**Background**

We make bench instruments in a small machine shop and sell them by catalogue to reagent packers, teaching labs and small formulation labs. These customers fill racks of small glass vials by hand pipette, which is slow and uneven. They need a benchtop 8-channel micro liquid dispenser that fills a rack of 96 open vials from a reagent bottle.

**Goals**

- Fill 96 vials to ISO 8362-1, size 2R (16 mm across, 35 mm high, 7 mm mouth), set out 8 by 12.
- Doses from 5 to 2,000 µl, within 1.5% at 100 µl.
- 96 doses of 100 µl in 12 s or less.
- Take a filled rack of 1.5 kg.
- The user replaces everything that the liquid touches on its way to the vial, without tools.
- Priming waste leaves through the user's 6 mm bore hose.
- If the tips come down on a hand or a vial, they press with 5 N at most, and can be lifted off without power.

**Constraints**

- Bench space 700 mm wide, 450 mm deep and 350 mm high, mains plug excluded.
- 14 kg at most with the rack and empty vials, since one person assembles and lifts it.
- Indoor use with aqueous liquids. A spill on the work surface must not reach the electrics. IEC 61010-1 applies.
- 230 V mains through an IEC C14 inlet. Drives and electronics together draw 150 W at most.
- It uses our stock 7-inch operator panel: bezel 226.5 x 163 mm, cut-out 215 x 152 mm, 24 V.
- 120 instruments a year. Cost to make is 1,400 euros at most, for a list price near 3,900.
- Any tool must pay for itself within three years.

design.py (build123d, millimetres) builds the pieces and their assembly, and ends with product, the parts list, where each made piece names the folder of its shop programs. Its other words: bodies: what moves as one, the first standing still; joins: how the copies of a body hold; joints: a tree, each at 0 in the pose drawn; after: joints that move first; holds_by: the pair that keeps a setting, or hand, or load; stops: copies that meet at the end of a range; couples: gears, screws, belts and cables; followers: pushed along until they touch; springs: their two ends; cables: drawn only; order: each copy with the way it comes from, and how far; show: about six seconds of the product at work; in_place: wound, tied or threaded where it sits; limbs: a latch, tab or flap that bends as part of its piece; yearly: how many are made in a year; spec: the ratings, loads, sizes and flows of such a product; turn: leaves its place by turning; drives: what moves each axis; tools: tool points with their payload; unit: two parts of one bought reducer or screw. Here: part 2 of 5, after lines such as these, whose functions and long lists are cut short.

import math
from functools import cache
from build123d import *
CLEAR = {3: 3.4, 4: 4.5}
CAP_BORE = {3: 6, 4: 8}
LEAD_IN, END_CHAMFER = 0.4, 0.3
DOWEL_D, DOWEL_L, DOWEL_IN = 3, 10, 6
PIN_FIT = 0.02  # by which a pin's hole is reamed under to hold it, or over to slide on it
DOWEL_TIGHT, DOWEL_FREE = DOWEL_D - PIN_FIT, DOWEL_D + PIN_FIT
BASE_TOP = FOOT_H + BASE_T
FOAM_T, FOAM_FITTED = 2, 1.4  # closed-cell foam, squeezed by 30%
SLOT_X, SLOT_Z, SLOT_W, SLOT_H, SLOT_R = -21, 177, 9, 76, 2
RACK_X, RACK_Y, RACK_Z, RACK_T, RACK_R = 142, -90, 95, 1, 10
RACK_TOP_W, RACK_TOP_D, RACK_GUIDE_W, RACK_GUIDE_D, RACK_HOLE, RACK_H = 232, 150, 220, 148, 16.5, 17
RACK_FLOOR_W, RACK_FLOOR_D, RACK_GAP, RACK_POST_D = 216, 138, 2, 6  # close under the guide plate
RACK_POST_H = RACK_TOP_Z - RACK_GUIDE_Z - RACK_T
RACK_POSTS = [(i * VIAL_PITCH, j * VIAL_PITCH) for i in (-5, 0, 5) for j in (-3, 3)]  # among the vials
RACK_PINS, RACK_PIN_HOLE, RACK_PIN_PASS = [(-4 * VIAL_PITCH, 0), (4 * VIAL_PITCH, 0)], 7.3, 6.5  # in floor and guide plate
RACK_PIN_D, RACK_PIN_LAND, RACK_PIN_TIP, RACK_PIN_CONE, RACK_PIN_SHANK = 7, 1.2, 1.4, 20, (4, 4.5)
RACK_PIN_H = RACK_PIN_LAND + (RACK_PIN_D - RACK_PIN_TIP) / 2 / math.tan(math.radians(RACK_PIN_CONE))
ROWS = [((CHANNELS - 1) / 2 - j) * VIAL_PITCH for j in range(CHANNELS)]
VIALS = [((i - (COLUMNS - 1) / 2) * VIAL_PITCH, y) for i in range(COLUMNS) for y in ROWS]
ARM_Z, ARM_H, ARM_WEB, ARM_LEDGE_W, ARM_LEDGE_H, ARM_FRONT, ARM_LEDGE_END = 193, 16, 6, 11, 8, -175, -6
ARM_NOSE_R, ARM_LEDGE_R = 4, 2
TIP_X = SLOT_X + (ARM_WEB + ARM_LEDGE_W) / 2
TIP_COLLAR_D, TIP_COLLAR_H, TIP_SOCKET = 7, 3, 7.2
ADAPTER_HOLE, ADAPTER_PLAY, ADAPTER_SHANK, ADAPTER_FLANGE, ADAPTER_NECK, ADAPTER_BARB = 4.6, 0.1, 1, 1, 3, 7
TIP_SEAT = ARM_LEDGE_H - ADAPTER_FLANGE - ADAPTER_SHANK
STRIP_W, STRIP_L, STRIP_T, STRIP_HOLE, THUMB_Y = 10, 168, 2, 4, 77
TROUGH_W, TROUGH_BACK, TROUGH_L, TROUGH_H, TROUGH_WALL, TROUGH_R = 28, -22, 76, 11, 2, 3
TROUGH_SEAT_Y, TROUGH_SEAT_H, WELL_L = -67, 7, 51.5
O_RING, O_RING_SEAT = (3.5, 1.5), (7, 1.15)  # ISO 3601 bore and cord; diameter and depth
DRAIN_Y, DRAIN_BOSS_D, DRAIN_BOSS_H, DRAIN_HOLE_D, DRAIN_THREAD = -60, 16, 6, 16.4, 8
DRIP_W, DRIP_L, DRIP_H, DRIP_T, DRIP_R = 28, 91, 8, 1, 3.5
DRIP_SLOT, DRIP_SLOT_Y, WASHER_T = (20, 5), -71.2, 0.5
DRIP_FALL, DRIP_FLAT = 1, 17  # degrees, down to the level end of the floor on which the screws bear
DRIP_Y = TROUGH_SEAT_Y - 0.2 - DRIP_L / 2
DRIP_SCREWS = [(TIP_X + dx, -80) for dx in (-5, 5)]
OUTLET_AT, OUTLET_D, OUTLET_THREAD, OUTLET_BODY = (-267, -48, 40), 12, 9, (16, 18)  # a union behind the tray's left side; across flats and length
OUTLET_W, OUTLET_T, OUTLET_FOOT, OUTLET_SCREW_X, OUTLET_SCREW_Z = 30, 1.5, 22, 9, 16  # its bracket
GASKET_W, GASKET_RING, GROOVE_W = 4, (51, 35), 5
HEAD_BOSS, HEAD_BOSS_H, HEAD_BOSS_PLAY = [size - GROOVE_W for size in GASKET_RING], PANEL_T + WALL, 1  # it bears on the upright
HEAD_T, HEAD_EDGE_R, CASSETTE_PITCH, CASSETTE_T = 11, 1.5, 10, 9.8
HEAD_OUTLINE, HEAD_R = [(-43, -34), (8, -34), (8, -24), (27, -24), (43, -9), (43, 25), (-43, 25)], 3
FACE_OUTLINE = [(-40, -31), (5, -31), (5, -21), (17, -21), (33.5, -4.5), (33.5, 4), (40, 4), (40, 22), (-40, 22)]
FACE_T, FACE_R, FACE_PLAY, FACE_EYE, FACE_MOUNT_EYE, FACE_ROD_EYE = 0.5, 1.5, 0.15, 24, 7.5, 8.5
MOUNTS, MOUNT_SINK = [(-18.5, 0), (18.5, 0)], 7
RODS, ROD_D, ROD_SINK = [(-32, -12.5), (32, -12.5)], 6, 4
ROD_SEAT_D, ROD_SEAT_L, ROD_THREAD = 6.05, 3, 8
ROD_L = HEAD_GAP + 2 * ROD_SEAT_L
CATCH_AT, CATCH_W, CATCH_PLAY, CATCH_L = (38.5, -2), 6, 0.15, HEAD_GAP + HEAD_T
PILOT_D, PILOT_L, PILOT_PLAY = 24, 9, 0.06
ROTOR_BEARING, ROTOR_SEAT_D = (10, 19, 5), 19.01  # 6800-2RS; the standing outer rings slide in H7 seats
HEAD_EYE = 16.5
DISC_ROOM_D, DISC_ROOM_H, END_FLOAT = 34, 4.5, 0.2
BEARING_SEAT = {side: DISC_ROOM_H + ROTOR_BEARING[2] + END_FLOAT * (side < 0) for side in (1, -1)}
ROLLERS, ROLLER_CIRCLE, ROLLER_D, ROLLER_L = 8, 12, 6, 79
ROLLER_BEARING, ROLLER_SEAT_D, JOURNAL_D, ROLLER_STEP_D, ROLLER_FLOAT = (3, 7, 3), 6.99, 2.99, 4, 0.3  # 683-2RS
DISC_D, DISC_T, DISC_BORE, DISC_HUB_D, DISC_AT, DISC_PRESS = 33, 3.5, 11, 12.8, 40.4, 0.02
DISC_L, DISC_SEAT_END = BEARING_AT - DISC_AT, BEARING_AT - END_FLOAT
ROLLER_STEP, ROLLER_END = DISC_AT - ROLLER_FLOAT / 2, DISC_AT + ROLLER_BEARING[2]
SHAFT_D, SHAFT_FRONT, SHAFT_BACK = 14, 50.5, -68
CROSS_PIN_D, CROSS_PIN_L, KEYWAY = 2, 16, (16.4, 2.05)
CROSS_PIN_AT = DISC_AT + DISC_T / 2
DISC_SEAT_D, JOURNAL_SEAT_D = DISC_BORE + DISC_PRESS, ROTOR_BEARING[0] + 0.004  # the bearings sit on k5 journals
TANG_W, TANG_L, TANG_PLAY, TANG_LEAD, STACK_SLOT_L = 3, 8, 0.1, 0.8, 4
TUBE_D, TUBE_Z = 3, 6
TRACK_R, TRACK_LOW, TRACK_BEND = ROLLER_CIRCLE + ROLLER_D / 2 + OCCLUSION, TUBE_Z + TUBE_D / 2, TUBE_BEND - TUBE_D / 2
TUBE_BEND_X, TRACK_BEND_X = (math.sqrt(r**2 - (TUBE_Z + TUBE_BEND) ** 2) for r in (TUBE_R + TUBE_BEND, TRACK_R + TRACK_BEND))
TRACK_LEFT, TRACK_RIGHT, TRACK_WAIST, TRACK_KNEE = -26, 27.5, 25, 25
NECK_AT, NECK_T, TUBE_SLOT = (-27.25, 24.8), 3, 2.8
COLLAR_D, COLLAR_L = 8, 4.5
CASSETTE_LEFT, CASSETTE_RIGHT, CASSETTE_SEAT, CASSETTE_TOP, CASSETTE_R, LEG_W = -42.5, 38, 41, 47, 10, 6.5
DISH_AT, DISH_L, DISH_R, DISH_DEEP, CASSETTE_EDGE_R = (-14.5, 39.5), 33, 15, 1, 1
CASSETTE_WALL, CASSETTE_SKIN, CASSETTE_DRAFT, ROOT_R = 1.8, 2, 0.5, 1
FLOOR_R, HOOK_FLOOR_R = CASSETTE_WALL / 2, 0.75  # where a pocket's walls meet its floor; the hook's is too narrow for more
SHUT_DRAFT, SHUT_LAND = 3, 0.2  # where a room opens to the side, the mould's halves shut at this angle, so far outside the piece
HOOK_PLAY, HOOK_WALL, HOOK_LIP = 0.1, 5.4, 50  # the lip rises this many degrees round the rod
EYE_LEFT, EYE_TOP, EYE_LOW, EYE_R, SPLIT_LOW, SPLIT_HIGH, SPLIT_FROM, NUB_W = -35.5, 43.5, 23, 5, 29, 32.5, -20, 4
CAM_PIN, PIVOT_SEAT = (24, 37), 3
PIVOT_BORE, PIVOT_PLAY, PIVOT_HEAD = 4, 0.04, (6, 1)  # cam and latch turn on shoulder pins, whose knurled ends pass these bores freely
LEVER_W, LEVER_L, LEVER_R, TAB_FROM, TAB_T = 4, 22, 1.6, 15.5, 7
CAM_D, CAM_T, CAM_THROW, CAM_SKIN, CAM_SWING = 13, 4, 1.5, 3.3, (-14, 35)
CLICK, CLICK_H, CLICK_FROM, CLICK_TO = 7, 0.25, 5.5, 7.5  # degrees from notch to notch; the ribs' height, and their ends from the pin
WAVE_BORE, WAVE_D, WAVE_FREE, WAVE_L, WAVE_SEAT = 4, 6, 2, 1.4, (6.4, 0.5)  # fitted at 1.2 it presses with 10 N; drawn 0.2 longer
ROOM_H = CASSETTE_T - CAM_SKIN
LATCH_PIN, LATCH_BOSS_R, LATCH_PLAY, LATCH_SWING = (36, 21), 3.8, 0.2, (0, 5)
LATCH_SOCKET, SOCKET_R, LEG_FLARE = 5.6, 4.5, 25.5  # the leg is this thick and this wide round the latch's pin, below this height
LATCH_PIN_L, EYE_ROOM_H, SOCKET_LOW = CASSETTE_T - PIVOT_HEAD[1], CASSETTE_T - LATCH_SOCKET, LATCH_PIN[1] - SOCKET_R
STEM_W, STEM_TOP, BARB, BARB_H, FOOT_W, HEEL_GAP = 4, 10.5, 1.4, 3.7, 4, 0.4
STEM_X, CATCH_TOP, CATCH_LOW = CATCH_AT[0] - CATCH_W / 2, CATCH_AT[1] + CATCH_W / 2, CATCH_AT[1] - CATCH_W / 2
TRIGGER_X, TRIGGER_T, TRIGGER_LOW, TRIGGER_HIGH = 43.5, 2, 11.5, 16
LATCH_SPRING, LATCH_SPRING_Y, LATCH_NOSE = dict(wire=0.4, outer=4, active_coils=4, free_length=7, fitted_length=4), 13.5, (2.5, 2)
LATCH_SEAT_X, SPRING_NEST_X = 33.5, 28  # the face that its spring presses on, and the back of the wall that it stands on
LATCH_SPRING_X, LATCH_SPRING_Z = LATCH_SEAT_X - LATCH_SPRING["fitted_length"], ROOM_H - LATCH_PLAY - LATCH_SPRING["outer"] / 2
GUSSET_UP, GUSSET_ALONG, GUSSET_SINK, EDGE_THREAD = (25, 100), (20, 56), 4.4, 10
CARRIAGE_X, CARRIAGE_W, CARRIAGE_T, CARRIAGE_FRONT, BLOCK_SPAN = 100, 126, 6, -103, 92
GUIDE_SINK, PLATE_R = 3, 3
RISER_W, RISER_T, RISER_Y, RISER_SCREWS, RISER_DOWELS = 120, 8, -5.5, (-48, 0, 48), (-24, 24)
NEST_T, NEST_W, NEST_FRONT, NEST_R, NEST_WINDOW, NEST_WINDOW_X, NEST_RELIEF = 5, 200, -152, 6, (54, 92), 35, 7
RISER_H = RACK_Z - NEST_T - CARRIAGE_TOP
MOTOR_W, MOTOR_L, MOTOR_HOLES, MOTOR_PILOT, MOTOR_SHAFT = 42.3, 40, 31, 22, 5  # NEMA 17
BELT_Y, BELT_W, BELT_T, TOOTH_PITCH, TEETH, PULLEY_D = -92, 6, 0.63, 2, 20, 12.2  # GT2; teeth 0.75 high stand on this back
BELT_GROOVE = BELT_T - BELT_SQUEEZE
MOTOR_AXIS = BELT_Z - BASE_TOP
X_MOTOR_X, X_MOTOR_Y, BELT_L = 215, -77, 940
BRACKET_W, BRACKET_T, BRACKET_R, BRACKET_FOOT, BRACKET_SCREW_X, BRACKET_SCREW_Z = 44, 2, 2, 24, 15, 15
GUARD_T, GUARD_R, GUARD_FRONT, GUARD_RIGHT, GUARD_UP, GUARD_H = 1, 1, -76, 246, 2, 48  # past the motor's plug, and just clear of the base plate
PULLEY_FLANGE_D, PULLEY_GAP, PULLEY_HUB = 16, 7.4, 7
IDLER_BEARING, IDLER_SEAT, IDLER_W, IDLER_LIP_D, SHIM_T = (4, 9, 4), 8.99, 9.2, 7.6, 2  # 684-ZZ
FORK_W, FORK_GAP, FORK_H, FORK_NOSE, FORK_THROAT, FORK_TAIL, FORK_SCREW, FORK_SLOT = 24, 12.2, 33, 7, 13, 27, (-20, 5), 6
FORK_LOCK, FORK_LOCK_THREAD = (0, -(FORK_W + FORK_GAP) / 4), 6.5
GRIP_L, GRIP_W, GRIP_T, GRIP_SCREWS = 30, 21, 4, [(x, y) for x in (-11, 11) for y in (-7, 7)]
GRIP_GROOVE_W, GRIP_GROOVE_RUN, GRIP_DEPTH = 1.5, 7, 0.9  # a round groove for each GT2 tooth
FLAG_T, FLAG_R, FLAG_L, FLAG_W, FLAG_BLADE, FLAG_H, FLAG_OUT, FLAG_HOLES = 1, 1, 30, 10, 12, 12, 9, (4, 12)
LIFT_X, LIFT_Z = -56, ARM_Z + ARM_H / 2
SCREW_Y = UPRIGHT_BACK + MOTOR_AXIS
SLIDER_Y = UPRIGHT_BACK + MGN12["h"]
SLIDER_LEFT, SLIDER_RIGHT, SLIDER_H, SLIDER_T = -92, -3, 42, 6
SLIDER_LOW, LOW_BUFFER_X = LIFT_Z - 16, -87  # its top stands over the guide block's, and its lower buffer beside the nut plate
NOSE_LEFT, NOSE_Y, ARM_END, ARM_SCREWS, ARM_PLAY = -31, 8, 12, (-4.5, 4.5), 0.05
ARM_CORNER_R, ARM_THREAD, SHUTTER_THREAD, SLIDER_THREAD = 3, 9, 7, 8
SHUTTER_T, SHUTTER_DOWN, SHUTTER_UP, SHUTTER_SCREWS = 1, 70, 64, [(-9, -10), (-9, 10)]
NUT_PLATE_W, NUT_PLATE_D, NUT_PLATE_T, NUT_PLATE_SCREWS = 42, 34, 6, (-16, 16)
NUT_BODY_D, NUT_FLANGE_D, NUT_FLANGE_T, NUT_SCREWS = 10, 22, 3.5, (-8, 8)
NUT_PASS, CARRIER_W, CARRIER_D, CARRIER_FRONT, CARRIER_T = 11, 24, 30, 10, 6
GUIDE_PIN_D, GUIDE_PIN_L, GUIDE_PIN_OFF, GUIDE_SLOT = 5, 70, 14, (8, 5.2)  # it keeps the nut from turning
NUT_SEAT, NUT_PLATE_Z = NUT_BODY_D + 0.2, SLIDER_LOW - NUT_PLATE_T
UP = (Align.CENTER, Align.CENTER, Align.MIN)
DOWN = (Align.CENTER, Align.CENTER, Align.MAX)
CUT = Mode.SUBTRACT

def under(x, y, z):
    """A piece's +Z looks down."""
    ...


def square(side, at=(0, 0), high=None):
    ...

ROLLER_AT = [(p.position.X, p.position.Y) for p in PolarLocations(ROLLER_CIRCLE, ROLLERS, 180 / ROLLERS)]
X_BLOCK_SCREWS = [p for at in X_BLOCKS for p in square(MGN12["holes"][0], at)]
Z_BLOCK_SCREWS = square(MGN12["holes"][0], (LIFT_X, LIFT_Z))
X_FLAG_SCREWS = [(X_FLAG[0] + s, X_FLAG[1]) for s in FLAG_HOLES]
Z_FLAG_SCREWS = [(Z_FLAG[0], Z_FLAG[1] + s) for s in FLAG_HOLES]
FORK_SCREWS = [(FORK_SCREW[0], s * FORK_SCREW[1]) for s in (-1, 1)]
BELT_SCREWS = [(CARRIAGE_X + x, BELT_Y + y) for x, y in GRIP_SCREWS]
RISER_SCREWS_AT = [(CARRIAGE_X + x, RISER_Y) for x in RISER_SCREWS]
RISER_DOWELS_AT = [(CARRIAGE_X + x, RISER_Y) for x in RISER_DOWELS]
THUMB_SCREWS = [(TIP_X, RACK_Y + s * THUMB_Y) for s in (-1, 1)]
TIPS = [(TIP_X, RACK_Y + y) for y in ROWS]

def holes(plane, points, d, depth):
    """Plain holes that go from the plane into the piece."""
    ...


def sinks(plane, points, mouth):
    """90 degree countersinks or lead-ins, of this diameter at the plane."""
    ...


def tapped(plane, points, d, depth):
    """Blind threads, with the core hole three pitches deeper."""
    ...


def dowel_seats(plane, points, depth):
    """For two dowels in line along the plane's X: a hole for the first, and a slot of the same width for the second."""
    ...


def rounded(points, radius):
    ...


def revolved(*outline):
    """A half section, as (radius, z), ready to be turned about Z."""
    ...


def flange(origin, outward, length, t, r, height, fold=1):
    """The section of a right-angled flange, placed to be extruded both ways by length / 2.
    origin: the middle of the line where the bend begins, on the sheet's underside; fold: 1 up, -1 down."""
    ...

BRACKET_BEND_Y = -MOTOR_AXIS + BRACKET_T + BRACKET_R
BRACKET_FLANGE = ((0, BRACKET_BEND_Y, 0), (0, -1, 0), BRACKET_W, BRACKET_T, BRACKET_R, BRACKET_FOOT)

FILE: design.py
def bracket_face():
    with BuildSketch() as face:
        with Locations((0, BRACKET_BEND_Y)):
            Rectangle(BRACKET_W, BRACKET_W / 2 - BRACKET_BEND_Y, align=(Align.CENTER, Align.MIN))
        fillet(face.vertices().group_by(Axis.Y)[-1], PLATE_R)
        Circle(MOTOR_PILOT / 2 + 0.15, mode=CUT)
        with Locations(*square(MOTOR_HOLES)):
            Circle(CLEAR[3] / 2, mode=CUT)
    return face.sketch


@cache
def make_motor_bracket():
    """NEMA 17 face; one holds the carriage's motor and one the lift's"""
    with BuildPart() as bracket:
        extrude(bracket_face(), amount=BRACKET_T)
        extrude(**flange(*BRACKET_FLANGE))
        holes(Plane.XZ.offset(MOTOR_AXIS), [(s * BRACKET_SCREW_X, BRACKET_SCREW_Z) for s in (-1, 1)], CLEAR[4], BRACKET_T)
    return bracket.part


@cache
def make_splash_guard():
    """Folded once, round the left side and the rear of the carriage's motor, and taped to that side"""
    left, rear = X_MOTOR_X - MOTOR_W / 2, X_MOTOR_Y + MOTOR_L + GUARD_R
    corner = (left - GUARD_T, rear + GUARD_T)
    with BuildPart() as guard:
        with BuildSketch() as plan:
            Polygon((corner[0], GUARD_FRONT), (left, GUARD_FRONT), (left, rear), (GUARD_RIGHT, rear), (GUARD_RIGHT, corner[1]), corner, align=None)
            fillet(plan.vertices().sort_by_distance(corner)[0], GUARD_R + GUARD_T)
            fillet(plan.vertices().sort_by_distance((left, rear))[0], GUARD_R)
        extrude(amount=GUARD_H)
    return guard.part


FLAG_BEND_Y = FLAG_OUT - FLAG_T - FLAG_R
FLAG_FLANGE = ((FLAG_L - FLAG_BLADE / 2, FLAG_BEND_Y, 0), (0, 1, 0), FLAG_BLADE, FLAG_T, FLAG_R, FLAG_H, -1)


def flag_face():
    with BuildSketch() as face:
        Rectangle(FLAG_L, FLAG_W, align=(Align.MIN, Align.CENTER))
        fillet(face.vertices().group_by(Axis.X)[0], 2)
        with Locations((FLAG_L, 0)):
            Rectangle(FLAG_BLADE, FLAG_BEND_Y, align=(Align.MAX, Align.MIN))
        with Locations(*((x, 0) for x in FLAG_HOLES)):
            Circle(CLEAR[3] / 2, mode=CUT)
    return face.sketch


@cache
def make_home_flag():
    """Its blade breaks a fork sensor's beam"""
    with BuildPart() as flag:
        extrude(flag_face(), amount=FLAG_T)
        extrude(**flange(*FLAG_FLANGE))
    return flag.part


# ================================================================ carriage
CARRIAGE_BACK = RISER_Y + RISER_T / 2
BELT_GROOVE_W = BELT_W + 0.5


@cache
def make_carriage_plate():
    """On two MGN12H blocks (20 x 20); the belt lies in its groove"""
    with BuildPart() as plate:
        with BuildSketch():
            with Locations((CARRIAGE_X, CARRIAGE_FRONT)):
                RectangleRounded(CARRIAGE_W, CARRIAGE_BACK - CARRIAGE_FRONT, PLATE_R, align=(Align.CENTER, Align.MIN))
        extrude(amount=CARRIAGE_T)
        top = Plane.XY.offset(CARRIAGE_T)
        with Locations((CARRIAGE_X, BELT_Y, CARRIAGE_T)):
            Box(CARRIAGE_W, BELT_GROOVE_W, BELT_GROOVE, align=DOWN, mode=CUT)
        holes(top, X_BLOCK_SCREWS, CLEAR[3], CARRIAGE_T)
        holes(top, X_BLOCK_SCREWS, CAP_BORE[3], GUIDE_SINK)
        holes(top, BELT_SCREWS + X_FLAG_SCREWS, 3, CARRIAGE_T)
        holes(top, RISER_SCREWS_AT, CLEAR[4], CARRIAGE_T)
        holes(top, RISER_DOWELS_AT, DOWEL_FREE, CARRIAGE_T)
    return plate.part


RISER_WINDOW = (RISER_W - 24, RISER_H - 30)


@cache
def make_riser():
    """Rises through the gap behind the deck"""
    with BuildPart() as riser:
        with BuildSketch():
            Rectangle(RISER_W, RISER_H)
            RectangleRounded(*RISER_WINDOW, 8, mode=CUT)
        extrude(amount=RISER_T / 2, both=True)
        for edge in (Plane.XZ.offset(RISER_H / 2), Plane.XZ.reverse().offset(RISER_H / 2)):
            tapped(edge, [(x, 0) for x in RISER_SCREWS], 4, EDGE_THREAD)
            holes(edge, [(x, 0) for x in RISER_DOWELS], DOWEL_TIGHT, DOWEL_IN + 1)
    return riser.part


NEST_PINS = [(RACK_X + x, RACK_Y + y) for x, y in RACK_PINS]
NEST_RELIEFS = [(RACK_X + x, RACK_Y + y) for x, y in RACK_POSTS]


@cache
def make_nest():
    """The rack stands on it over two pins, and passes above the trough"""
    with BuildPart() as nest:
        with BuildSketch():
            with Locations((RACK_X, NEST_FRONT)):
                RectangleRounded(NEST_W, CARRIAGE_BACK - NEST_FRONT, NEST_R, align=(Align.CENTER, Align.MIN))
            with Locations(*((RACK_X + s * NEST_WINDOW_X, RACK_Y) for s in (-1, 1))):
                RectangleRounded(*NEST_WINDOW, 10, mode=CUT)
        extrude(amount=NEST_T)
        top = Plane.XY.offset(NEST_T)
        holes(top, NEST_RELIEFS, NEST_RELIEF, NEST_T)
        holes(top, NEST_PINS, RACK_PIN_SHANK[0] - PIN_FIT, NEST_T)
        holes(top, RISER_SCREWS_AT, CLEAR[4], NEST_T)
        dowel_seats(top, RISER_DOWELS_AT, NEST_T)
    return nest.part


@cache
def make_rack_pin():
    """Its cone draws in a rack that is set down up to 3 aside; its shoulder bears at z = 0"""
    r, (shank_d, shank_l) = RACK_PIN_D / 2, RACK_PIN_SHANK
    with BuildPart() as pin:
        revolve(revolved((0, 0), (r, 0), (r, RACK_PIN_LAND), (RACK_PIN_TIP / 2, RACK_PIN_H), (0, RACK_PIN_H)), Axis.Z)
        Cylinder(shank_d / 2, shank_l, align=DOWN)
        chamfer(pin.edges().sort_by(Axis.Z)[0], END_CHAMFER)
    return pin.part


GRIP_GROOVES = [k * TOOTH_PITCH - GRIP_L / 2 for k in range(GRIP_L // TOOTH_PITCH + 1)]


def tooth_groove():
    """Across the belt, sunk from z = 0."""
    r = GRIP_GROOVE_W / 2
    with BuildPart() as groove:
        with BuildSketch(Plane.XY.offset(r - GRIP_DEPTH)) as plan:
            SlotCenterToCenter(GRIP_GROOVE_RUN, GRIP_GROOVE_W, rotation=90)
        extrude(amount=GRIP_DEPTH)
        revolve(split(plan.sketch, Plane.YZ, mode=Mode.PRIVATE), Axis((0, 0, r - GRIP_DEPTH), (0, 1, 0)), 180)
    return groove.part


@cache
def make_belt_clamp():
    """Its grooves, from end to end, take every tooth of the GT2 belt that it covers; it bears on the plate beside them"""
    with BuildPart() as clamp:
        with BuildSketch():
            RectangleRounded(GRIP_L, GRIP_W, 2)
        extrude(amount=GRIP_T)
        with Locations(*((x, 0, GRIP_T) for x in GRIP_GROOVES)):
            add(tooth_groove(), mode=CUT)
        holes(Plane.XY.offset(GRIP_T), GRIP_SCREWS, CLEAR[3], GRIP_T)
    return clamp.part


@cache
def make_idler_fork():
    """Slides in the base plate's slots to tension the belt; a set screw frees the pin for a new belt"""
    with BuildPart() as fork:
        with BuildSketch() as plan:
            with Locations((FORK_NOSE, 0)):
                RectangleRounded(FORK_NOSE + FORK_TAIL, FORK_W, 1.5, align=(Align.MAX, Align.CENTER))
            with Locations((-FORK_THROAT, 0)):
                RectangleRounded(FORK_TAIL, FORK_GAP, 4.5, align=(Align.MIN, Align.CENTER), mode=CUT)
        extrude(amount=FORK_H)
        holes(Plane.XZ.offset(FORK_W / 2), [(0, MOTOR_AXIS)], IDLER_BEARING[0] + PIN_FIT, FORK_W)
        tapped(Plane.XY.offset(FORK_H), [FORK_LOCK], 3, FORK_LOCK_THREAD)
        tapped(Plane.XY.reverse(), FORK_SCREWS, 4, EDGE_THREAD)
    return fork.part


@cache
def make_idler():
    """Two 684 bearings are pressed in against its lip"""
    half, seat, rim, run = IDLER_W / 2, IDLER_SEAT / 2, PULLEY_FLANGE_D / 2, PULLEY_D / 2
    with BuildPart() as idler:
        revolve(revolved((IDLER_LIP_D / 2, -half), (rim, -half), (rim, -PULLEY_GAP / 2), (run, -PULLEY_GAP / 2), (run, PULLEY_GAP / 2),
                         (rim, PULLEY_GAP / 2), (rim, half), (seat + LEAD_IN, half), (seat, half - LEAD_IN),
                         (seat, -IDLER_BEARING[2]), (IDLER_LIP_D / 2, -IDLER_BEARING[2])), Axis.Z)
    return idler.part


@cache
def make_rack_floor():
    with BuildPart() as floor:
        with BuildSketch():
            RectangleRounded(RACK_FLOOR_W, RACK_FLOOR_D, RACK_R)
        extrude(amount=RACK_T)
        holes(Plane.XY.offset(RACK_T), RACK_POSTS, CLEAR[3], RACK_T)
        holes(Plane.XY.offset(RACK_T), RACK_PINS, RACK_PIN_HOLE, RACK_T)
    return floor.part


def hole_plate(wide, deep):
    with BuildPart() as plate:
        with BuildSketch():
            RectangleRounded(wide, deep, RACK_R)
        extrude(amount=RACK_T)
        holes(Plane.XY.offset(RACK_T), VIALS, RACK_HOLE, RACK_T)
        holes(Plane.XY.offset(RACK_T), RACK_POSTS, CLEAR[3], RACK_T)
    return plate.part


@cache
def make_rack_guide():
    """Holds each vial just above its heel, so that with the top plate its mouth stays within 1 of its place."""
    with BuildPart() as guide:
        add(hole_plate(RACK_GUIDE_W, RACK_GUIDE_D))
        holes(Plane.XY.offset(RACK_T), RACK_PINS, RACK_PIN_PASS, RACK_T)
    return guide.part


@cache
def make_rack_top():
    return hole_plate(RACK_TOP_W, RACK_TOP_D)


@cache
def make_rack_post():
    with BuildPart() as post:
        Cylinder(RACK_POST_D / 2, RACK_POST_H, align=UP)
        holes(Plane.XY.offset(RACK_POST_H), [(0, 0)], 3, RACK_POST_H)
    return post.part


# ================================================================ waste trough
@cache
def make_trough():
    """The well takes the three rear tips and what the drip tray brings; its boss stands in the deck and drains it."""
    with BuildPart() as trough:
        with BuildSketch():
            with Locations((TIP_X, TROUGH_BACK)):
                RectangleRounded(TROUGH_W, TROUGH_L, TROUGH_R, align=(Align.CENTER, Align.MAX))
        extrude(amount=TROUGH_H)
        with Locations((TIP_X, TROUGH_SEAT_Y, TROUGH_SEAT_H)):
            Box(TROUGH_W, TROUGH_L, TROUGH_H, align=(Align.CENTER, Align.MAX, Align.MIN), mode=CUT)
        with BuildSketch(Plane.XY.offset(TROUGH_WALL)):
            with Locations((TIP_X, TROUGH_BACK - TROUGH_WALL)):
                RectangleRounded(TROUGH_W - 2 * TROUGH_WALL, WELL_L, 2.5, align=(Align.CENTER, Align.MAX))
        extrude(amount=TROUGH_H, mode=CUT)
        with Locations((TIP_X, DRAIN_Y)):
            Cylinder(DRAIN_BOSS_D / 2, DRAIN_BOSS_H, align=DOWN)
        holes(Plane.XY.offset(TROUGH_WALL), [(TIP_X, DRAIN_Y)], DRAIN_THREAD, TROUGH_WALL + DRAIN_BOSS_H)
        holes(Plane.XY.offset(TROUGH_SEAT_H), DRIP_SCREWS, CLEAR[3], TROUGH_SEAT_H)
        holes(Plane.XY.offset(TROUGH_SEAT_H), DRIP_SCREWS, *O_RING_SEAT)
    return trough.part


DRIP_HOLES = [(x - TIP_X, y - DRIP_Y) for x, y in DRIP_SCREWS]
DRIP_RAMP_Y = DRIP_L / 2 - DRIP_T - DRIP_FLAT


def drip_floor(y):
    return DRIP_T + max(DRIP_RAMP_Y - y, 0) * math.tan(math.radians(DRIP_FALL))


def drip_basin():
    ends = (-DRIP_L / 2, DRIP_RAMP_Y, DRIP_L / 2)
    with BuildPart() as basin:
        with BuildSketch():
            RectangleRounded(DRIP_W - 2 * DRIP_T, DRIP_L - 2 * DRIP_T, DRIP_R - DRIP_T)
        extrude(amount=DRIP_H)
        with BuildSketch(Plane.YZ):
            Polygon(*((y, drip_floor(y)) for y in ends), (ends[-1], DRIP_H), (ends[0], DRIP_H), align=None)
        extrude(amount=DRIP_W, both=True, mode=Mode.INTERSECT)
    return basin.part


@cache
def make_drip_tray():
    """Takes the five front tips; its floor falls to a slot, which lies over the well."""
    with BuildPart() as tray:
        with BuildSketch():
            RectangleRounded(DRIP_W, DRIP_L, DRIP_R)
            with Locations((0, DRIP_SLOT_Y - DRIP_Y)):
                SlotOverall(*DRIP_SLOT, mode=CUT)
        extrude(amount=DRIP_H)
        add(drip_basin(), mode=CUT)
        holes(Plane.XY.offset(DRIP_T), DRIP_HOLES, CLEAR[3], DRIP_T)
    return tray.part


OUTLET_AXIS = OUTLET_AT[2] - BASE_TOP
OUTLET_BEND_Y = 2 * OUTLET_T - OUTLET_AXIS
OUTLET_FLANGE = ((0, OUTLET_BEND_Y, 0), (0, -1, 0), OUTLET_W, OUTLET_T, OUTLET_T, OUTLET_FOOT)


def drain_bracket_face():
    with BuildSketch() as face:
        with Locations((0, OUTLET_BEND_Y)):
            Rectangle(OUTLET_W, OUTLET_W / 2 - OUTLET_BEND_Y, align=(Align.CENTER, Align.MIN))
        fillet(face.vertices().group_by(Axis.Y)[-1], PLATE_R)
        Circle(OUTLET_D / 2 + 0.15, mode=CUT)
    return face.sketch


@cache
def make_drain_bracket():
    """Holds the drain's M12 union under the deck, so that the waste never passes the console's wall"""
    with BuildPart() as bracket:
        extrude(drain_bracket_face(), amount=OUTLET_T)
        extrude(**flange(*OUTLET_FLANGE))
        holes(Plane.XZ.offset(OUTLET_AXIS), [(s * OUTLET_SCREW_X, OUTLET_SCREW_Z) for s in (-1, 1)], CLEAR[4], OUTLET_T)
    return bracket.part


# ================================================================ lift
NOSE_H = SLIDER_Y + SLIDER_T - NOSE_Y
ARM_SCREWS_AT = [(SLOT_X, LIFT_Z + z) for z in ARM_SCREWS]
SHUTTER_SCREWS_AT = [(x, LIFT_Z + z) for x, z in SHUTTER_SCREWS]
NUT_PLATE_SCREWS_AT = [(LIFT_X + x, SLIDER_Y + SLIDER_T / 2) for x in NUT_PLATE_SCREWS]


@cache
def make_lift_slider():
    """Drawn as seen from the front, on an MGN12H block (20 x 20); the arm's end stands in the groove of its nose"""
    with BuildPart() as slider:
        with Locations((SLIDER_RIGHT, SLIDER_LOW)):
            Box(SLIDER_RIGHT - SLIDER_LEFT, SLIDER_H, SLIDER_T, align=(Align.MAX, Align.MIN, Align.MIN))
            Box(SLIDER_RIGHT - NOSE_LEFT, SLIDER_H, NOSE_H, align=(Align.MAX, Align.MIN, Align.MIN))
        with Locations((SLOT_X, SLIDER_LOW, NOSE_H)):
            Box(ARM_WEB + ARM_PLAY, SLIDER_H, ARM_END - NOSE_Y, align=(Align.CENTER, Align.MIN, Align.MAX), mode=CUT)
        nose, seat = Plane.XY.offset(NOSE_H), Plane.XY.offset(SLIDER_T)
        holes(nose, ARM_SCREWS_AT, CLEAR[3], NOSE_H)
        tapped(nose, SHUTTER_SCREWS_AT, 3, SHUTTER_THREAD)
        holes(seat, Z_BLOCK_SCREWS, CLEAR[3], SLIDER_T)
        holes(Plane.XY.offset(GUIDE_SINK), Z_BLOCK_SCREWS, CAP_BORE[3], GUIDE_SINK)
        holes(seat, Z_FLAG_SCREWS, 3, SLIDER_T)
        tapped(Plane.XZ.offset(-SLIDER_LOW), [(x, SLIDER_T / 2) for x, _ in NUT_PLATE_SCREWS_AT], 3, SLIDER_THREAD)
    return slider.part


NUT_SCREWS_AT, GUIDE_PIN_AT = [(LIFT_X + x, SCREW_Y) for x in NUT_SCREWS], (LIFT_X, SCREW_Y + GUIDE_PIN_OFF)


@cache
def make_nut_plate():
    """It only rests on the nut's carrier: the screw raises the arm, and nothing but its own weight brings it down"""
    with BuildPart() as plate:
        with BuildSketch():
            with Locations((LIFT_X, SLIDER_Y)):
                RectangleRounded(NUT_PLATE_W, NUT_PLATE_D, PLATE_R, align=(Align.CENTER, Align.MIN))
            with Locations(GUIDE_PIN_AT):
                SlotOverall(*GUIDE_SLOT, rotation=90, mode=CUT)
        extrude(amount=NUT_PLATE_T)
        top = Plane.XY.offset(NUT_PLATE_T)
        holes(top, [(LIFT_X, SCREW_Y)], NUT_PASS, NUT_PLATE_T)
        sinks(Plane(under(LIFT_X, SCREW_Y, 0)), [(0, 0)], NUT_PASS + 2 * LEAD_IN)
        holes(top, NUT_PLATE_SCREWS_AT, CLEAR[3], NUT_PLATE_T)
    return plate.part


@cache
def make_nut_carrier():
    """Takes the flange of a T8 nut (16 bolt circle), and the pin that runs in the nut plate's slot"""
    with BuildPart() as carrier:
        with BuildSketch():
            with Locations((LIFT_X, SCREW_Y - CARRIER_FRONT)):
                RectangleRounded(CARRIER_W, CARRIER_D, PLATE_R, align=(Align.CENTER, Align.MIN))
        extrude(amount=CARRIER_T)
        top = Plane.XY.offset(CARRIER_T)
        holes(top, [(LIFT_X, SCREW_Y)], NUT_SEAT, CARRIER_T)
        holes(top, NUT_SCREWS_AT, 3, CARRIER_T)
        holes(top, [GUIDE_PIN_AT], GUIDE_PIN_D - PIN_FIT, CARRIER_T)
    return carrier.part


@cache
def make_shutter():
    """Closes the slot from behind over the lift's whole travel."""
    with BuildPart() as shutter:
        with BuildSketch():
            with Locations((NOSE_LEFT, LIFT_Z - SHUTTER_DOWN)):
                RectangleRounded(SLIDER_RIGHT - NOSE_LEFT, SHUTTER_DOWN + SHUTTER_UP, 2, align=Align.MIN)
            with Locations((SLOT_X, LIFT_Z)):
                RectangleRounded(ARM_WEB + 1, ARM_H + 1, 0.5, mode=CUT)
        extrude(amount=SHUTTER_T)
        holes(Plane.XY.offset(SHUTTER_T), SHUTTER_SCREWS_AT, CLEAR[3], SHUTTER_T)
    return shutter.part

def arm_plan():
    left, joint = SLOT_X - ARM_WEB / 2, SLOT_X + ARM_WEB / 2
    with BuildSketch() as plan:
        Polygon((left, ARM_FRONT), (joint + ARM_LEDGE_W, ARM_FRONT), (joint + ARM_LEDGE_W, ARM_LEDGE_END), (joint, ARM_LEDGE_END),
                (joint, ARM_END), (left, ARM_END), align=None)
        fillet([v for v in plan.vertices() if (v.X, v.Y) == (joint, ARM_LEDGE_END)], ARM_CORNER_R)
        fillet(plan.vertices().group_by(Axis.X)[-1].sort_by(Axis.Y)[0], ARM_LEDGE_R)
    return plan.sketch


@cache
def make_tip_arm():
    """A web that passes the slot, and a ledge for the eight adapters; each tip is pushed on from below, and wedges short of its socket's floor."""
    with BuildPart() as arm:
        extrude(arm_plan(), amount=ARM_H)
        with Locations((SLOT_X + ARM_WEB / 2, ARM_FRONT, ARM_LEDGE_H)):
            Box(ARM_LEDGE_W, ARM_END - ARM_FRONT, ARM_H, align=Align.MIN, mode=CUT)
        fillet(arm.edges().group_by(Axis.Z)[-1].sort_by(Axis.Y)[0], ARM_NOSE_R)
        ledge = Plane.XY.offset(ARM_LEDGE_H)
        holes(ledge, TIPS, ADAPTER_HOLE, ARM_LEDGE_H)
        holes(ledge, TIPS, TIP_COLLAR_D + ADAPTER_PLAY, ADAPTER_FLANGE)
        holes(Plane.XY.offset(TIP_SEAT), TIPS, TIP_SOCKET, TIP_SEAT)
        holes(ledge, THUMB_SCREWS, 3, ARM_LEDGE_H)
        tapped(Plane((SLOT_X, ARM_END, ARM_H / 2), (1, 0, 0), (0, 1, 0)), [(0, z) for z in ARM_SCREWS], 3, ARM_THREAD)
    return arm.part


@cache
def make_tip_strip():
    """Two thumb screws hold it on the ledge, over the adapters' flanges; it stays on when tips or tubes are changed."""
    with BuildPart() as strip:
        with BuildSketch():
            RectangleRounded(STRIP_W, STRIP_L, 1.5)
        extrude(amount=STRIP_T)
        holes(Plane.XY.offset(STRIP_T), [(0, y) for y in ROWS], STRIP_HOLE, STRIP_T)
        holes(Plane.XY.offset(STRIP_T), [(0, -THUMB_Y), (0, THUMB_Y)], CLEAR[3], STRIP_T)
    return strip.part


# ================================================================ pump head
def gasket_ring(wide):
    """A band round the pilot and both head screws."""
    with BuildSketch() as ring:
        SlotOverall(*(size + wide for size in GASKET_RING))
        SlotOverall(*(size - wide for size in GASKET_RING), mode=CUT)
    return ring.sketch


def head_plate(side):
    """An end plate, from its inner face at z = 0 outward: side 1 is the front one, -1 the rear one."""
    inner, outer = Plane(Location((0, 0, 0), (90 + side * 90, 0, 0))), Plane(Location((0, 0, side * HEAD_T), (90 - side * 90, 0, 0)))
    with BuildPart() as plate:
        extrude(rounded(HEAD_OUTLINE, HEAD_R), amount=side * HEAD_T)
        if side > 0:
            fillet(plate.edges().group_by(Axis.Z)[-1], HEAD_EDGE_R)
            extrude(outer * rounded(FACE_OUTLINE, FACE_R), amount=-FACE_T, mode=CUT)
        else:
            with BuildSketch(outer):
                SlotOverall(*HEAD_BOSS)
            extrude(amount=HEAD_BOSS_H)
            with Locations(outer):
                Cylinder((PILOT_D - PILOT_PLAY) / 2, PILOT_L, align=UP)
            chamfer(plate.edges().group_by(Axis.Z)[0], LEAD_IN)
            extrude(outer * gasket_ring(GROOVE_W), amount=-FOAM_FITTED, mode=CUT)
        holes(inner, [(0, 0)], HEAD_EYE, HEAD_T + PILOT_L)
        holes(inner, [(0, 0)], ROTOR_SEAT_D, BEARING_SEAT[side])
        holes(inner, [(0, 0)], DISC_ROOM_D, DISC_ROOM_H)
        sinks(inner.offset(-DISC_ROOM_H), [(0, 0)], ROTOR_SEAT_D + 2 * LEAD_IN)
        holes(inner, MOUNTS, CLEAR[4], HEAD_T + HEAD_BOSS_H)
        holes(inner, MOUNTS, CAP_BORE[4], MOUNT_SINK)
        holes(inner, [(x, -side * y) for x, y in RODS], CLEAR[3], HEAD_T)
        holes(inner, [(x, -side * y) for x, y in RODS], ROD_SEAT_D, ROD_SEAT_L)
        holes(outer, [(x, side * y) for x, y in RODS], CAP_BORE[3], ROD_SINK)
        if side > 0:
            with Locations(CATCH_AT):
                Box(CATCH_W + CATCH_PLAY, CATCH_W + CATCH_PLAY, HEAD_T, align=UP, mode=CUT)
        else:
            holes(inner, [CATCH_AT], CLEAR[3], HEAD_T)
            holes(outer, [(CATCH_AT[0], -CATCH_AT[1])], CAP_BORE[3], ROD_SINK)
    return plate.part


@cache
def make_front_plate():
    return head_plate(1)


@cache
def make_rear_plate():
    """Its boss passes the panel and the wall, so that the head screws clamp metal on metal"""
    return head_plate(-1)


@cache
def make_head_face():
    with BuildPart() as face:
        with BuildSketch():
            add(rounded(FACE_OUTLINE, FACE_R))
            offset(amount=-FACE_PLAY)
        extrude(amount=FACE_T)
        top = Plane.XY.offset(FACE_T)
        holes(top, [(0, 0)], FACE_EYE, FACE_T)
        holes(top, MOUNTS, FACE_MOUNT_EYE, FACE_T)
        holes(top, RODS[:1], FACE_ROD_EYE, FACE_T)
    return face.part


@cache
def make_head_gasket():
    """Closed-cell foam in the rear plate's groove; it keeps leaks out of the housing"""
    with BuildPart() as gasket:
        extrude(gasket_ring(GASKET_W), amount=FOAM_T)
    return gasket.part


@cache
def make_tie_rod():
    with BuildPart() as rod:
        Cylinder(ROD_D / 2, ROD_L)
        chamfer(rod.edges().filter_by(GeomType.CIRCLE), END_CHAMFER)
        for end in (Plane.XY, Plane.YX):
            tapped(end.offset(ROD_L / 2), [(0, 0)], 3, ROD_THREAD)
    return rod.part


@cache
def make_catch_bar():
    """Screwed to the rear plate, and carried in the front one; the cassettes' latches click under it."""
    with BuildPart() as bar:
        Box(CATCH_W, CATCH_W, CATCH_L, align=UP)
        tapped(Plane.YX, [(0, 0)], 3, ROD_THREAD)
    return bar.part


@cache
def make_rotor_shaft():
    """A tang at the rear stands in the coupling; the slot at the front takes the tang of a second head."""
    with BuildPart() as shaft:
        with Locations((0, 0, SHAFT_BACK)):
            Cylinder(JOURNAL_SEAT_D / 2, SHAFT_FRONT - SHAFT_BACK, align=UP)
        chamfer(shaft.edges().filter_by(GeomType.CIRCLE), LEAD_IN)
        Cylinder(DISC_SEAT_D / 2, 2 * DISC_SEAT_END)
        Cylinder(SHAFT_D / 2, 2 * DISC_AT)
        with Locations((0, 0, SHAFT_FRONT)):
            Box(SHAFT_D, TANG_W + TANG_PLAY, STACK_SLOT_L, align=DOWN, mode=CUT)
        with Locations(*((0, s * (TANG_W + SHAFT_D) / 2, SHAFT_BACK) for s in (-1, 1))):
            Box(SHAFT_D, SHAFT_D, TANG_L, align=UP, mode=CUT)
        with Locations(*((0, s * TANG_W / 2, SHAFT_BACK) for s in (-1, 1))):
            Box(SHAFT_D, TANG_LEAD * math.sqrt(2), TANG_LEAD * math.sqrt(2), rotation=(45, 0, 0), mode=CUT)
        holes(Plane.YZ.offset(SHAFT_D / 2), [(0, s * CROSS_PIN_AT) for s in (-1, 1)], CROSS_PIN_D - PIN_FIT, SHAFT_D)
    return shaft.part


@cache
def make_rotor_disc():
    """Pressed on the shaft, clocked and driven by a cross pin, and shut in by the inner ring that bears on its hub.
    A 683 bearing is pressed in for each roller"""
    with BuildPart() as disc:
        Cylinder(DISC_D / 2, DISC_T, align=UP)
        Cylinder(DISC_HUB_D / 2, DISC_L, align=UP)
        top = Plane.XY.offset(DISC_T)
        holes(Plane.YX, [(0, 0)], DISC_BORE, DISC_L)
        sinks(Plane.YX, [(0, 0)], DISC_BORE + 2 * LEAD_IN)
        Box(*KEYWAY, DISC_L, align=UP, mode=CUT)
        holes(top, ROLLER_AT, ROLLER_SEAT_D, DISC_T)
        sinks(Plane.XY.reverse(), ROLLER_AT, ROLLER_SEAT_D + 2 * END_CHAMFER)
    return disc.part


@cache
def make_roller():
    """Its steps bear on the inner rings alone"""
    with BuildPart() as roller:
        Cylinder(JOURNAL_D / 2, 2 * ROLLER_END)
        chamfer(roller.edges().filter_by(GeomType.CIRCLE), END_CHAMFER)
        Cylinder(ROLLER_STEP_D / 2, 2 * ROLLER_STEP)
        Cylinder(ROLLER_D / 2, ROLLER_L)
    return roller.part


def turned(point, pin, angle):
    return tuple(Vector(pin) + (Vector(point) - Vector(pin)).rotate(Axis.Z, angle))[:2]


def eye():
    """The rounded triangle in which the split between bridge and track ends."""
    with BuildSketch() as opening:
        Polygon((SPLIT_FROM, SPLIT_LOW), (SPLIT_FROM, SPLIT_HIGH), (EYE_LEFT, EYE_TOP), (EYE_LEFT, EYE_LOW), align=None)
        fillet(opening.vertices().group_by(Axis.X)[0], EYE_R)
    return opening.sketch


HOOK_R, NECK_SLOT = ROD_D / 2 + HOOK_PLAY, 2 * (TRACK_LEFT - NECK_AT[0])
HOOK_LEG_X, LEG_X = TRACK_LEFT - NECK_SLOT, CASSETTE_RIGHT - LEG_W
SEAT_TOP, EYE_ROOM_TOP = TUBE_Z + COLLAR_D / 2 + 0.5, LEG_FLARE + LATCH_PLAY
CAM_ROOM_X, SHUT_LEAN = CAM_PIN[0] - CAM_THROW - CAM_D / 2 - ROOT_R, ROOM_H * math.tan(math.radians(SHUT_DRAFT))
TRIGGER_STOP = turned((TRIGGER_X - TRIGGER_T, TRIGGER_LOW), LATCH_PIN, -LATCH_SWING[1])[0]


def on_hook(angle, out=0):
    return Vector(RODS[0]) + Vector(HOOK_R + out, 0).rotate(Axis.Z, angle)


def cassette_outline():
    """A bridge with a hook on the left and a foot on the right, each with a seat for a tube collar; the track hangs on a neck under the eye.
    The hook's lip stands behind the rod, so that the cassette comes off only when it has been swung up."""
    lip, jaw, cam_low, foot = HOOK_LIP - 90, on_hook(HOOK_LIP + 90), CAM_PIN[1] - CAM_D / 2, CATCH_TOP + LATCH_PLAY
    nub, rise, drop = CAM_PIN[0] - CAM_THROW / 2, cam_low - SPLIT_LOW, TRACK_RIGHT - TRACK_WAIST
    nest_top, slot_top = LATCH_SPRING_Y + LATCH_SPRING["outer"] / 2 + 1, NECK_AT[1] - (NECK_T + NECK_SLOT) / 2
    cheek = jaw + Vector(HOOK_LEG_X - jaw.X, (HOOK_LEG_X - jaw.X) * math.tan(math.radians(HOOK_LIP)))
    with BuildSketch() as outline:
        with BuildLine():
            Line(on_hook(lip), on_hook(lip, HOOK_WALL))
            ThreePointArc(on_hook(lip, HOOK_WALL), on_hook(-90, HOOK_WALL), on_hook(-165, HOOK_WALL))
            Polyline(on_hook(-165, HOOK_WALL), (CASSETTE_LEFT, -6), (CASSETTE_LEFT, CASSETTE_TOP), (CASSETTE_RIGHT, CASSETTE_TOP),
                     (CASSETTE_RIGHT, LEG_FLARE), (TRIGGER_STOP, LEG_FLARE + CASSETTE_RIGHT - TRIGGER_STOP), (TRIGGER_STOP, SEAT_TOP), (CASSETTE_SEAT, SEAT_TOP),
                     (CASSETTE_SEAT, foot), (CASSETTE_SEAT - FOOT_W, foot), (CASSETTE_SEAT - FOOT_W, SEAT_TOP), (SPRING_NEST_X, SEAT_TOP),
                     (SPRING_NEST_X, nest_top), (LEG_X, nest_top + LEG_X - SPRING_NEST_X), (LEG_X, SPLIT_HIGH), (SPLIT_FROM, SPLIT_HIGH),
                     (SPLIT_FROM, SPLIT_LOW), (nub - NUB_W / 2 - rise, SPLIT_LOW), (nub - NUB_W / 2, cam_low), (nub + NUB_W / 2, cam_low),
                     (nub + NUB_W / 2 + rise, SPLIT_LOW), (TRACK_RIGHT, SPLIT_LOW), (TRACK_RIGHT, TRACK_KNEE), (TRACK_WAIST, TRACK_KNEE - drop),
                     (TRACK_WAIST, TRACK_LOW), (TRACK_BEND_X, TRACK_LOW))
            touch = Vector(TRACK_BEND_X, TRACK_LOW + TRACK_BEND).normalized() * TRACK_R
            RadiusArc((TRACK_BEND_X, TRACK_LOW), touch, TRACK_BEND)
            ThreePointArc(touch, (0, TRACK_R), (-touch.X, touch.Y))
            RadiusArc((-touch.X, touch.Y), (-TRACK_BEND_X, TRACK_LOW), TRACK_BEND)
            Polyline((-TRACK_BEND_X, TRACK_LOW), (TRACK_LEFT, TRACK_LOW), (TRACK_LEFT, slot_top))
            RadiusArc((TRACK_LEFT, slot_top), (HOOK_LEG_X, slot_top), -NECK_SLOT / 2)
            Polyline((HOOK_LEG_X, slot_top), cheek, jaw)
            ThreePointArc(jaw, on_hook(lip - 90), on_hook(lip))
        make_face()
        add(eye(), mode=CUT)
        fillet(outline.vertices().group_by(Axis.Y)[-1], CASSETTE_R)
        fillet(outline.vertices().sort_by_distance((LEG_X, SPLIT_HIGH))[0], (LEG_X - TRACK_RIGHT) / 2)
        fillet([outline.vertices().sort_by_distance(p)[0] for p in ((CASSETTE_SEAT - FOOT_W, SEAT_TOP), (TRACK_WAIST, TRACK_KNEE - drop))], ROOT_R)
    return outline.sketch


def bridge_pocket():
    """The back is cored to an even wall"""
    w = CASSETTE_WALL
    corner, end, low = (CASSETTE_LEFT + w, CASSETTE_TOP - w), CAM_ROOM_X - w, SPLIT_LOW - 1
    with BuildSketch() as pocket:
        Polygon((EYE_LEFT, low), (EYE_LEFT, SPLIT_HIGH + w), (end, SPLIT_HIGH + w), (end, corner[1]), corner, (corner[0], low), align=None)
        fillet(pocket.vertices().sort_by_distance(corner)[0], CASSETTE_R - w)
        add(offset(eye(), w, mode=Mode.PRIVATE), mode=CUT)
        fillet([*pocket.vertices().group_by(Axis.Y)[0], *pocket.vertices().group_by(Axis.X)[-1]], ROOT_R)
    return pocket.sketch


def hook_pocket():
    """Below the tube's slot in the left leg, and round the hook"""
    w = CASSETTE_WALL
    left, right, top = CASSETTE_LEFT + w, HOOK_LEG_X - w, TUBE_Z - TUBE_SLOT / 2 - w
    tangent = lambda angle, out, x: (x, on_hook(angle, out).Y - (x - on_hook(angle, out).X) / math.tan(math.radians(angle)))
    corners = tangent(HOOK_LIP + 90, w, right), (right, top), (left, top), tangent(-165, 2 * w, left)
    with BuildSketch() as pocket:
        with BuildLine():
            Polyline(on_hook(HOOK_LIP + 90, w), *corners, on_hook(-165, 2 * w))
            outer = ThreePointArc(on_hook(-165, 2 * w), on_hook(-120, 2 * w), on_hook(-70, 2 * w))
            TangentArc(outer @ 1, on_hook(-70, w), tangent=outer % 1)
            ThreePointArc(on_hook(-70, w), on_hook(-150, w), on_hook(HOOK_LIP + 90, w))
        make_face()
        fillet([pocket.vertices().sort_by_distance(p)[0] for p in corners], ROOT_R)
    return pocket.sketch


def rib_pockets():
    """In the left leg above the tube's slot, in the track on each side of a rib over its crown, and in the right leg over the latch"""
    w = CASSETTE_WALL
    left, right, over = CASSETTE_LEFT + w, HOOK_LEG_X - w, TUBE_Z + TUBE_SLOT / 2 + w
    low, high = TRACK_LOW + w, SPLIT_LOW - w
    with BuildSketch() as pockets:
        Polygon((left, over), (right, over), (right, EYE_LOW), (left, EYE_LOW + 2 * w), align=None)
        Polygon((TRACK_LEFT + w, low), (-w / 2, low), (-w / 2, high), (SPLIT_FROM, high), (TRACK_LEFT + w, NECK_AT[1]), align=None)
        Polygon((w / 2, low), (TRACK_WAIST - w, low), (TRACK_WAIST - w, high), (w / 2, high), align=None)
        Circle(TRACK_R + w, mode=CUT)
        fillet(pockets.vertices(), ROOT_R)
        with Locations((LEG_X + w, EYE_ROOM_TOP + w)):
            Circle(LEG_W / 2 - w, align=Align.MIN)
    return pockets.sketch


def cassette_blank():
    """The outer form alone, widest at its back, z = 0; its face has a dish for the fingers and the two slots that pinch the tube."""
    with BuildPart() as blank:
        extrude(cassette_outline(), amount=CASSETTE_T, dir=(0, 0, 1))
        draft(blank.faces() - blank.faces().filter_by(Plane.XY), Plane.XY, CASSETTE_DRAFT)
        face = blank.faces().sort_by(Axis.Z)[-1]
        fillet([e for e in face.outer_wire().edges() if e.center().Y > CASSETTE_TOP - CASSETTE_R], CASSETTE_EDGE_R)
        axis = Axis((*DISH_AT, CASSETTE_T + DISH_R - DISH_DEEP), (1, 0, 0))
        with BuildSketch(Plane(axis.position)):
            SlotCenterToCenter(DISH_L, 2 * DISH_R)
            split(bisect_by=Plane.XZ)
        revolve(axis=axis, mode=CUT)
        with BuildSketch(Plane.XY.offset((CASSETTE_T - TUBE_D) / 2)):
            with Locations((CASSETTE_LEFT, TUBE_Z), (CASSETTE_SEAT, TUBE_Z)):
                Rectangle(2 * (NECK_AT[0] - CASSETTE_LEFT), TUBE_SLOT)
        extrude(amount=CASSETTE_T, taper=-CASSETTE_DRAFT, mode=CUT)
    return blank.part


def clicks(angles):
    """Radial ribs on z = 0, in opposite pairs: the cam's own, and the notches that they drop into."""
    half = CLICK_FROM * math.tan(math.radians(CLICK / 2))
    with BuildSketch(Plane.YZ.offset(CLICK_FROM)) as section:
        Polygon((-half, 0), (half, 0), (0, CLICK_H), align=None)
    with BuildPart() as ribs:
        extrude([Rot(0, 0, angle + side) * section.sketch.face() for angle in angles for side in (0, 180)], amount=CLICK_TO - CLICK_FROM)
    return ribs.part


def cored(outline, deep, floor_r):
    """A closed pocket of this outline at the back, z = 0, rounded into its floor."""
    with BuildPart() as pocket:
        extrude(outline, amount=deep, dir=(0, 0, 1))
        draft(pocket.faces() - pocket.faces().filter_by(Plane.XY), Plane.XY, CASSETTE_DRAFT)
        fillet(pocket.edges().group_by(Axis.Z)[-1], floor_r)
    return pocket.part


def open_room(outline, deep):
    """A room of this outline at its floor, which opens to the side; it widens toward the back, z = 0."""
    with BuildPart() as room:
        extrude(outline, amount=deep, dir=(0, 0, 1))
        draft(room.faces() - room.faces().filter_by(Plane.XY), Plane.XY.offset(deep), SHUT_DRAFT)
    return room.part


def cam_room():
    """With its notches, and the window whose flanks stop the lever; its two thin walls are rounded into its floor"""
    flank = lambda end, reach: turned((CAM_PIN[0] + reach, CAM_PIN[1] + (2 * end - 1) * LEVER_W / 2), CAM_PIN, CAM_SWING[end])
    low, ceiling = SPLIT_HIGH - SHUT_LAND, CASSETTE_TOP - CASSETTE_WALL - SHUT_LEAN
    corner, knee, lip = (CAM_ROOM_X, ceiling), (29, ceiling), flank(0, 8)
    with BuildSketch() as plan:
        Polygon((CAM_ROOM_X, low), (LEG_X - 1.5, low), lip, flank(0, 18), flank(1, 18), flank(1, 9.5), knee, corner, align=None)
        fillet([plan.vertices().sort_by_distance(p)[0] for p in (corner, knee, lip)], ROOT_R)
    with BuildPart() as room:
        add(open_room(plan.sketch, ROOM_H))
        fillet(room.edges().group_by(Axis.Z)[-1].sort_by_distance((*corner, ROOM_H))[0], FLOOR_R)
        with Locations((*CAM_PIN, ROOM_H)):
            add(clicks(range(CAM_SWING[0], CAM_SWING[1] + 1, CLICK)))
    return room.part


def cassette_hollows():
    """All that is sunk into the back: pockets; the cam's room; the latch's room, with its spring's nest, and a shallower one for its eye,
    over the pin's socket."""
    cheek, low, nest_top = LEG_X + 0.5, SEAT_TOP - SHUT_LAND, LATCH_SPRING_Y + LATCH_SPRING["outer"] / 2 + LATCH_PLAY
    latch_room = [(LATCH_SPRING_X, low), (TRIGGER_X, low), (TRIGGER_X, SOCKET_LOW), (cheek, SOCKET_LOW), (LATCH_SPRING_X, nest_top)]
    eye_room = [(cheek, LATCH_SPRING_Y), (TRIGGER_X, LATCH_SPRING_Y), (TRIGGER_X, EYE_ROOM_TOP), (LATCH_SPRING_X, EYE_ROOM_TOP),
                (LATCH_SPRING_X, LATCH_PIN[1]), (cheek, LATCH_PIN[1] + LATCH_SPRING_X - cheek)]
    with BuildPart() as hollows:
        add(cored(hook_pocket(), CASSETTE_T - CASSETTE_SKIN, HOOK_FLOOR_R))
        add([cored(pocket, CASSETTE_T - CASSETTE_SKIN, FLOOR_R) for pocket in rib_pockets().faces()])
        add(cored(bridge_pocket(), CASSETTE_T - CASSETTE_WALL - DISH_DEEP, FLOOR_R))
        add([cam_room(), open_room(rounded(latch_room, SHUT_LAND), ROOM_H), open_room(rounded(eye_room, 0.5), EYE_ROOM_H)])
    return hollows.part


@cache
def make_cassette():
    with BuildPart() as cassette:
        add(cassette_blank())
        add(cassette_hollows(), mode=CUT)
        holes(Plane.XY.offset(CASSETTE_T), [CAM_PIN, LATCH_PIN], PIVOT_SEAT, CASSETTE_T)
    return cassette.part


def cam_blank():
    with BuildPart() as blank:
        with BuildSketch() as plan:
            with Locations((-CAM_THROW, 0)):
                Circle(CAM_D / 2)
            RectangleRounded(LEVER_L, LEVER_W, LEVER_R, align=(Align.MIN, Align.CENTER))
            fillet([v for v in plan.vertices() if 0 < v.X < CAM_D / 2 and abs(v.Y) > 1], ROOT_R)
        extrude(amount=TAB_T, taper=CASSETTE_DRAFT)
        with Locations((TAB_FROM, 0, CAM_T)):
            Box(2 * LEVER_L, 2 * CAM_D, TAB_T, align=(Align.MAX, Align.CENTER, Align.MIN), mode=CUT)
        draft(blank.faces().filter_by(Plane.YZ), Plane.XY.offset(CAM_T), CASSETTE_DRAFT)
        with Locations((0, 0, CAM_T)):
            add(clicks([0]))
    return blank.part


def spring_seat():
    with BuildPart() as seat:
        with BuildSketch():
            Circle(WAVE_SEAT[0] / 2)
        extrude(amount=WAVE_SEAT[1], taper=5)
    return seat.part


@cache
def make_squeeze_cam():
    """A wave spring presses its two ribs into the cassette's notches. Each click moves the track's crown by 0.1:
    five upward take up creep or a thin tube, and two downward open the gap to 1.8, where the tube still seals."""
    with BuildPart() as cam:
        add(cam_blank())
        add(spring_seat(), mode=CUT)
        holes(Plane.XY.offset(CAM_T), [(0, 0)], PIVOT_BORE, CAM_T)
    return cam.part


def latch_blank():
    """The outer form alone, where it lies in the cassette's plane; widest at its back, z = 0."""
    (x, y), r, left, tip, toe = LATCH_PIN, LATCH_BOSS_R, STEM_X - STEM_W, STEM_X + BARB, CATCH_LOW - BARB_H
    high, aside = CASSETTE_T - 2 * LATCH_PLAY, TUBE_D / 2 + 0.7
    heel, heel_low, heel_top = CASSETTE_SEAT - FOOT_W - HEEL_GAP, CATCH_TOP + HEEL_GAP, TUBE_Z + aside + 0.7
    corners = (STEM_X, TRIGGER_LOW), (TRIGGER_X, TRIGGER_LOW), (left, toe), (left, STEM_TOP), (LATCH_SEAT_X, STEM_TOP)
    with BuildPart() as blank:
        with BuildSketch() as plan:
            with BuildLine():
                Polyline((x - r, y), (LATCH_SEAT_X, SOCKET_LOW + 1), (LATCH_SEAT_X, STEM_TOP), (left, STEM_TOP), (left, toe), (tip - 2.5, toe), (tip, CATCH_LOW - 0.7),
                         (tip, CATCH_LOW), (STEM_X, CATCH_LOW), (STEM_X, heel_low), (heel, heel_low), (heel, heel_top), (STEM_X, heel_top + heel - STEM_X),
                         (STEM_X, TRIGGER_LOW), (TRIGGER_X, TRIGGER_LOW), (TRIGGER_X, TRIGGER_HIGH + 1), (x + r, y))
                ThreePointArc((x + r, y), (x, y + r), (x - r, y))
            make_face()
            fillet([plan.vertices().sort_by_distance(p)[0] for p in corners], 0.8)
            with Locations(((LATCH_SEAT_X + TRIGGER_X) / 2, (TRIGGER_LOW + TRIGGER_HIGH) / 2)):
                SlotOverall(4, 1.5, mode=CUT)
        extrude(amount=high, dir=(0, 0, 1))
        draft(blank.faces() - blank.faces().filter_by(Plane.XY), Plane.XY, CASSETTE_DRAFT)
        # it passes behind the cassette's leg, and lower still behind the pin's socket and the tube
        for room, low, right in ((ROOM_H, TUBE_Z, TRIGGER_X - TRIGGER_T), (EYE_ROOM_H, TRIGGER_HIGH, TRIGGER_X + 1)):
            with BuildSketch(Plane.XY.offset(room - 2 * LATCH_PLAY)):
                Polygon((left - 1, low), (right, low), (right, y + r + 1), (left - 1, y + r + 1), align=None)
            extrude(amount=high, taper=-CASSETTE_DRAFT, mode=CUT)
        with BuildSketch(Plane.XY.offset((CASSETTE_T - TUBE_D) / 2 - 2 * LATCH_PLAY)):
            with Locations((STEM_X, TUBE_Z)):
                Rectangle(3 * STEM_W, 2 * aside)
        extrude(amount=high, taper=-CASSETTE_DRAFT, mode=CUT)
        # the nose for its spring
        with BuildSketch():
            with Locations((LATCH_SEAT_X + 1, LATCH_SPRING_Y)):
                Rectangle(LATCH_NOSE[0] + 1, LATCH_NOSE[1], align=(Align.MAX, Align.CENTER))
        extrude(amount=LATCH_SPRING_Z - LATCH_PLAY + LATCH_NOSE[1] / 2, taper=CASSETTE_DRAFT)
    return blank.part


def latch_hollows():
    """What is sunk into its back: room for the pin's head, and for the spring under its nose."""
    with BuildPart() as hollows:
        with BuildSketch():
            with Locations(LATCH_PIN):
                Rectangle(6 * LATCH_BOSS_R, 2 * SOCKET_R)
        extrude(amount=PIVOT_HEAD[1], taper=5)
        with BuildSketch(mode=Mode.PRIVATE) as under_nose:
            with Locations((LATCH_SEAT_X - LATCH_NOSE[0] / 2, LATCH_SPRING_Y)):
                Rectangle(*(size + 2 * SHUT_LAND for size in LATCH_NOSE))
        add(open_room(under_nose.sketch, LATCH_SPRING_Z - LATCH_PLAY - LATCH_NOSE[1] / 2))
    return hollows.part


@cache
def make_latch():
    """Its pin stands straight over its barb, so that the track's load cannot open it, and the tube passes it freely.
    A finger on its trigger, above the collar, frees the cassette; its heel then rests on the cassette's foot"""
    with BuildPart() as latch:
        add(latch_blank())
        add(latch_hollows(), mode=CUT)
        holes(Plane.XY.offset(ROOM_H), [LATCH_PIN], PIVOT_BORE, ROOM_H)
    return latch.part
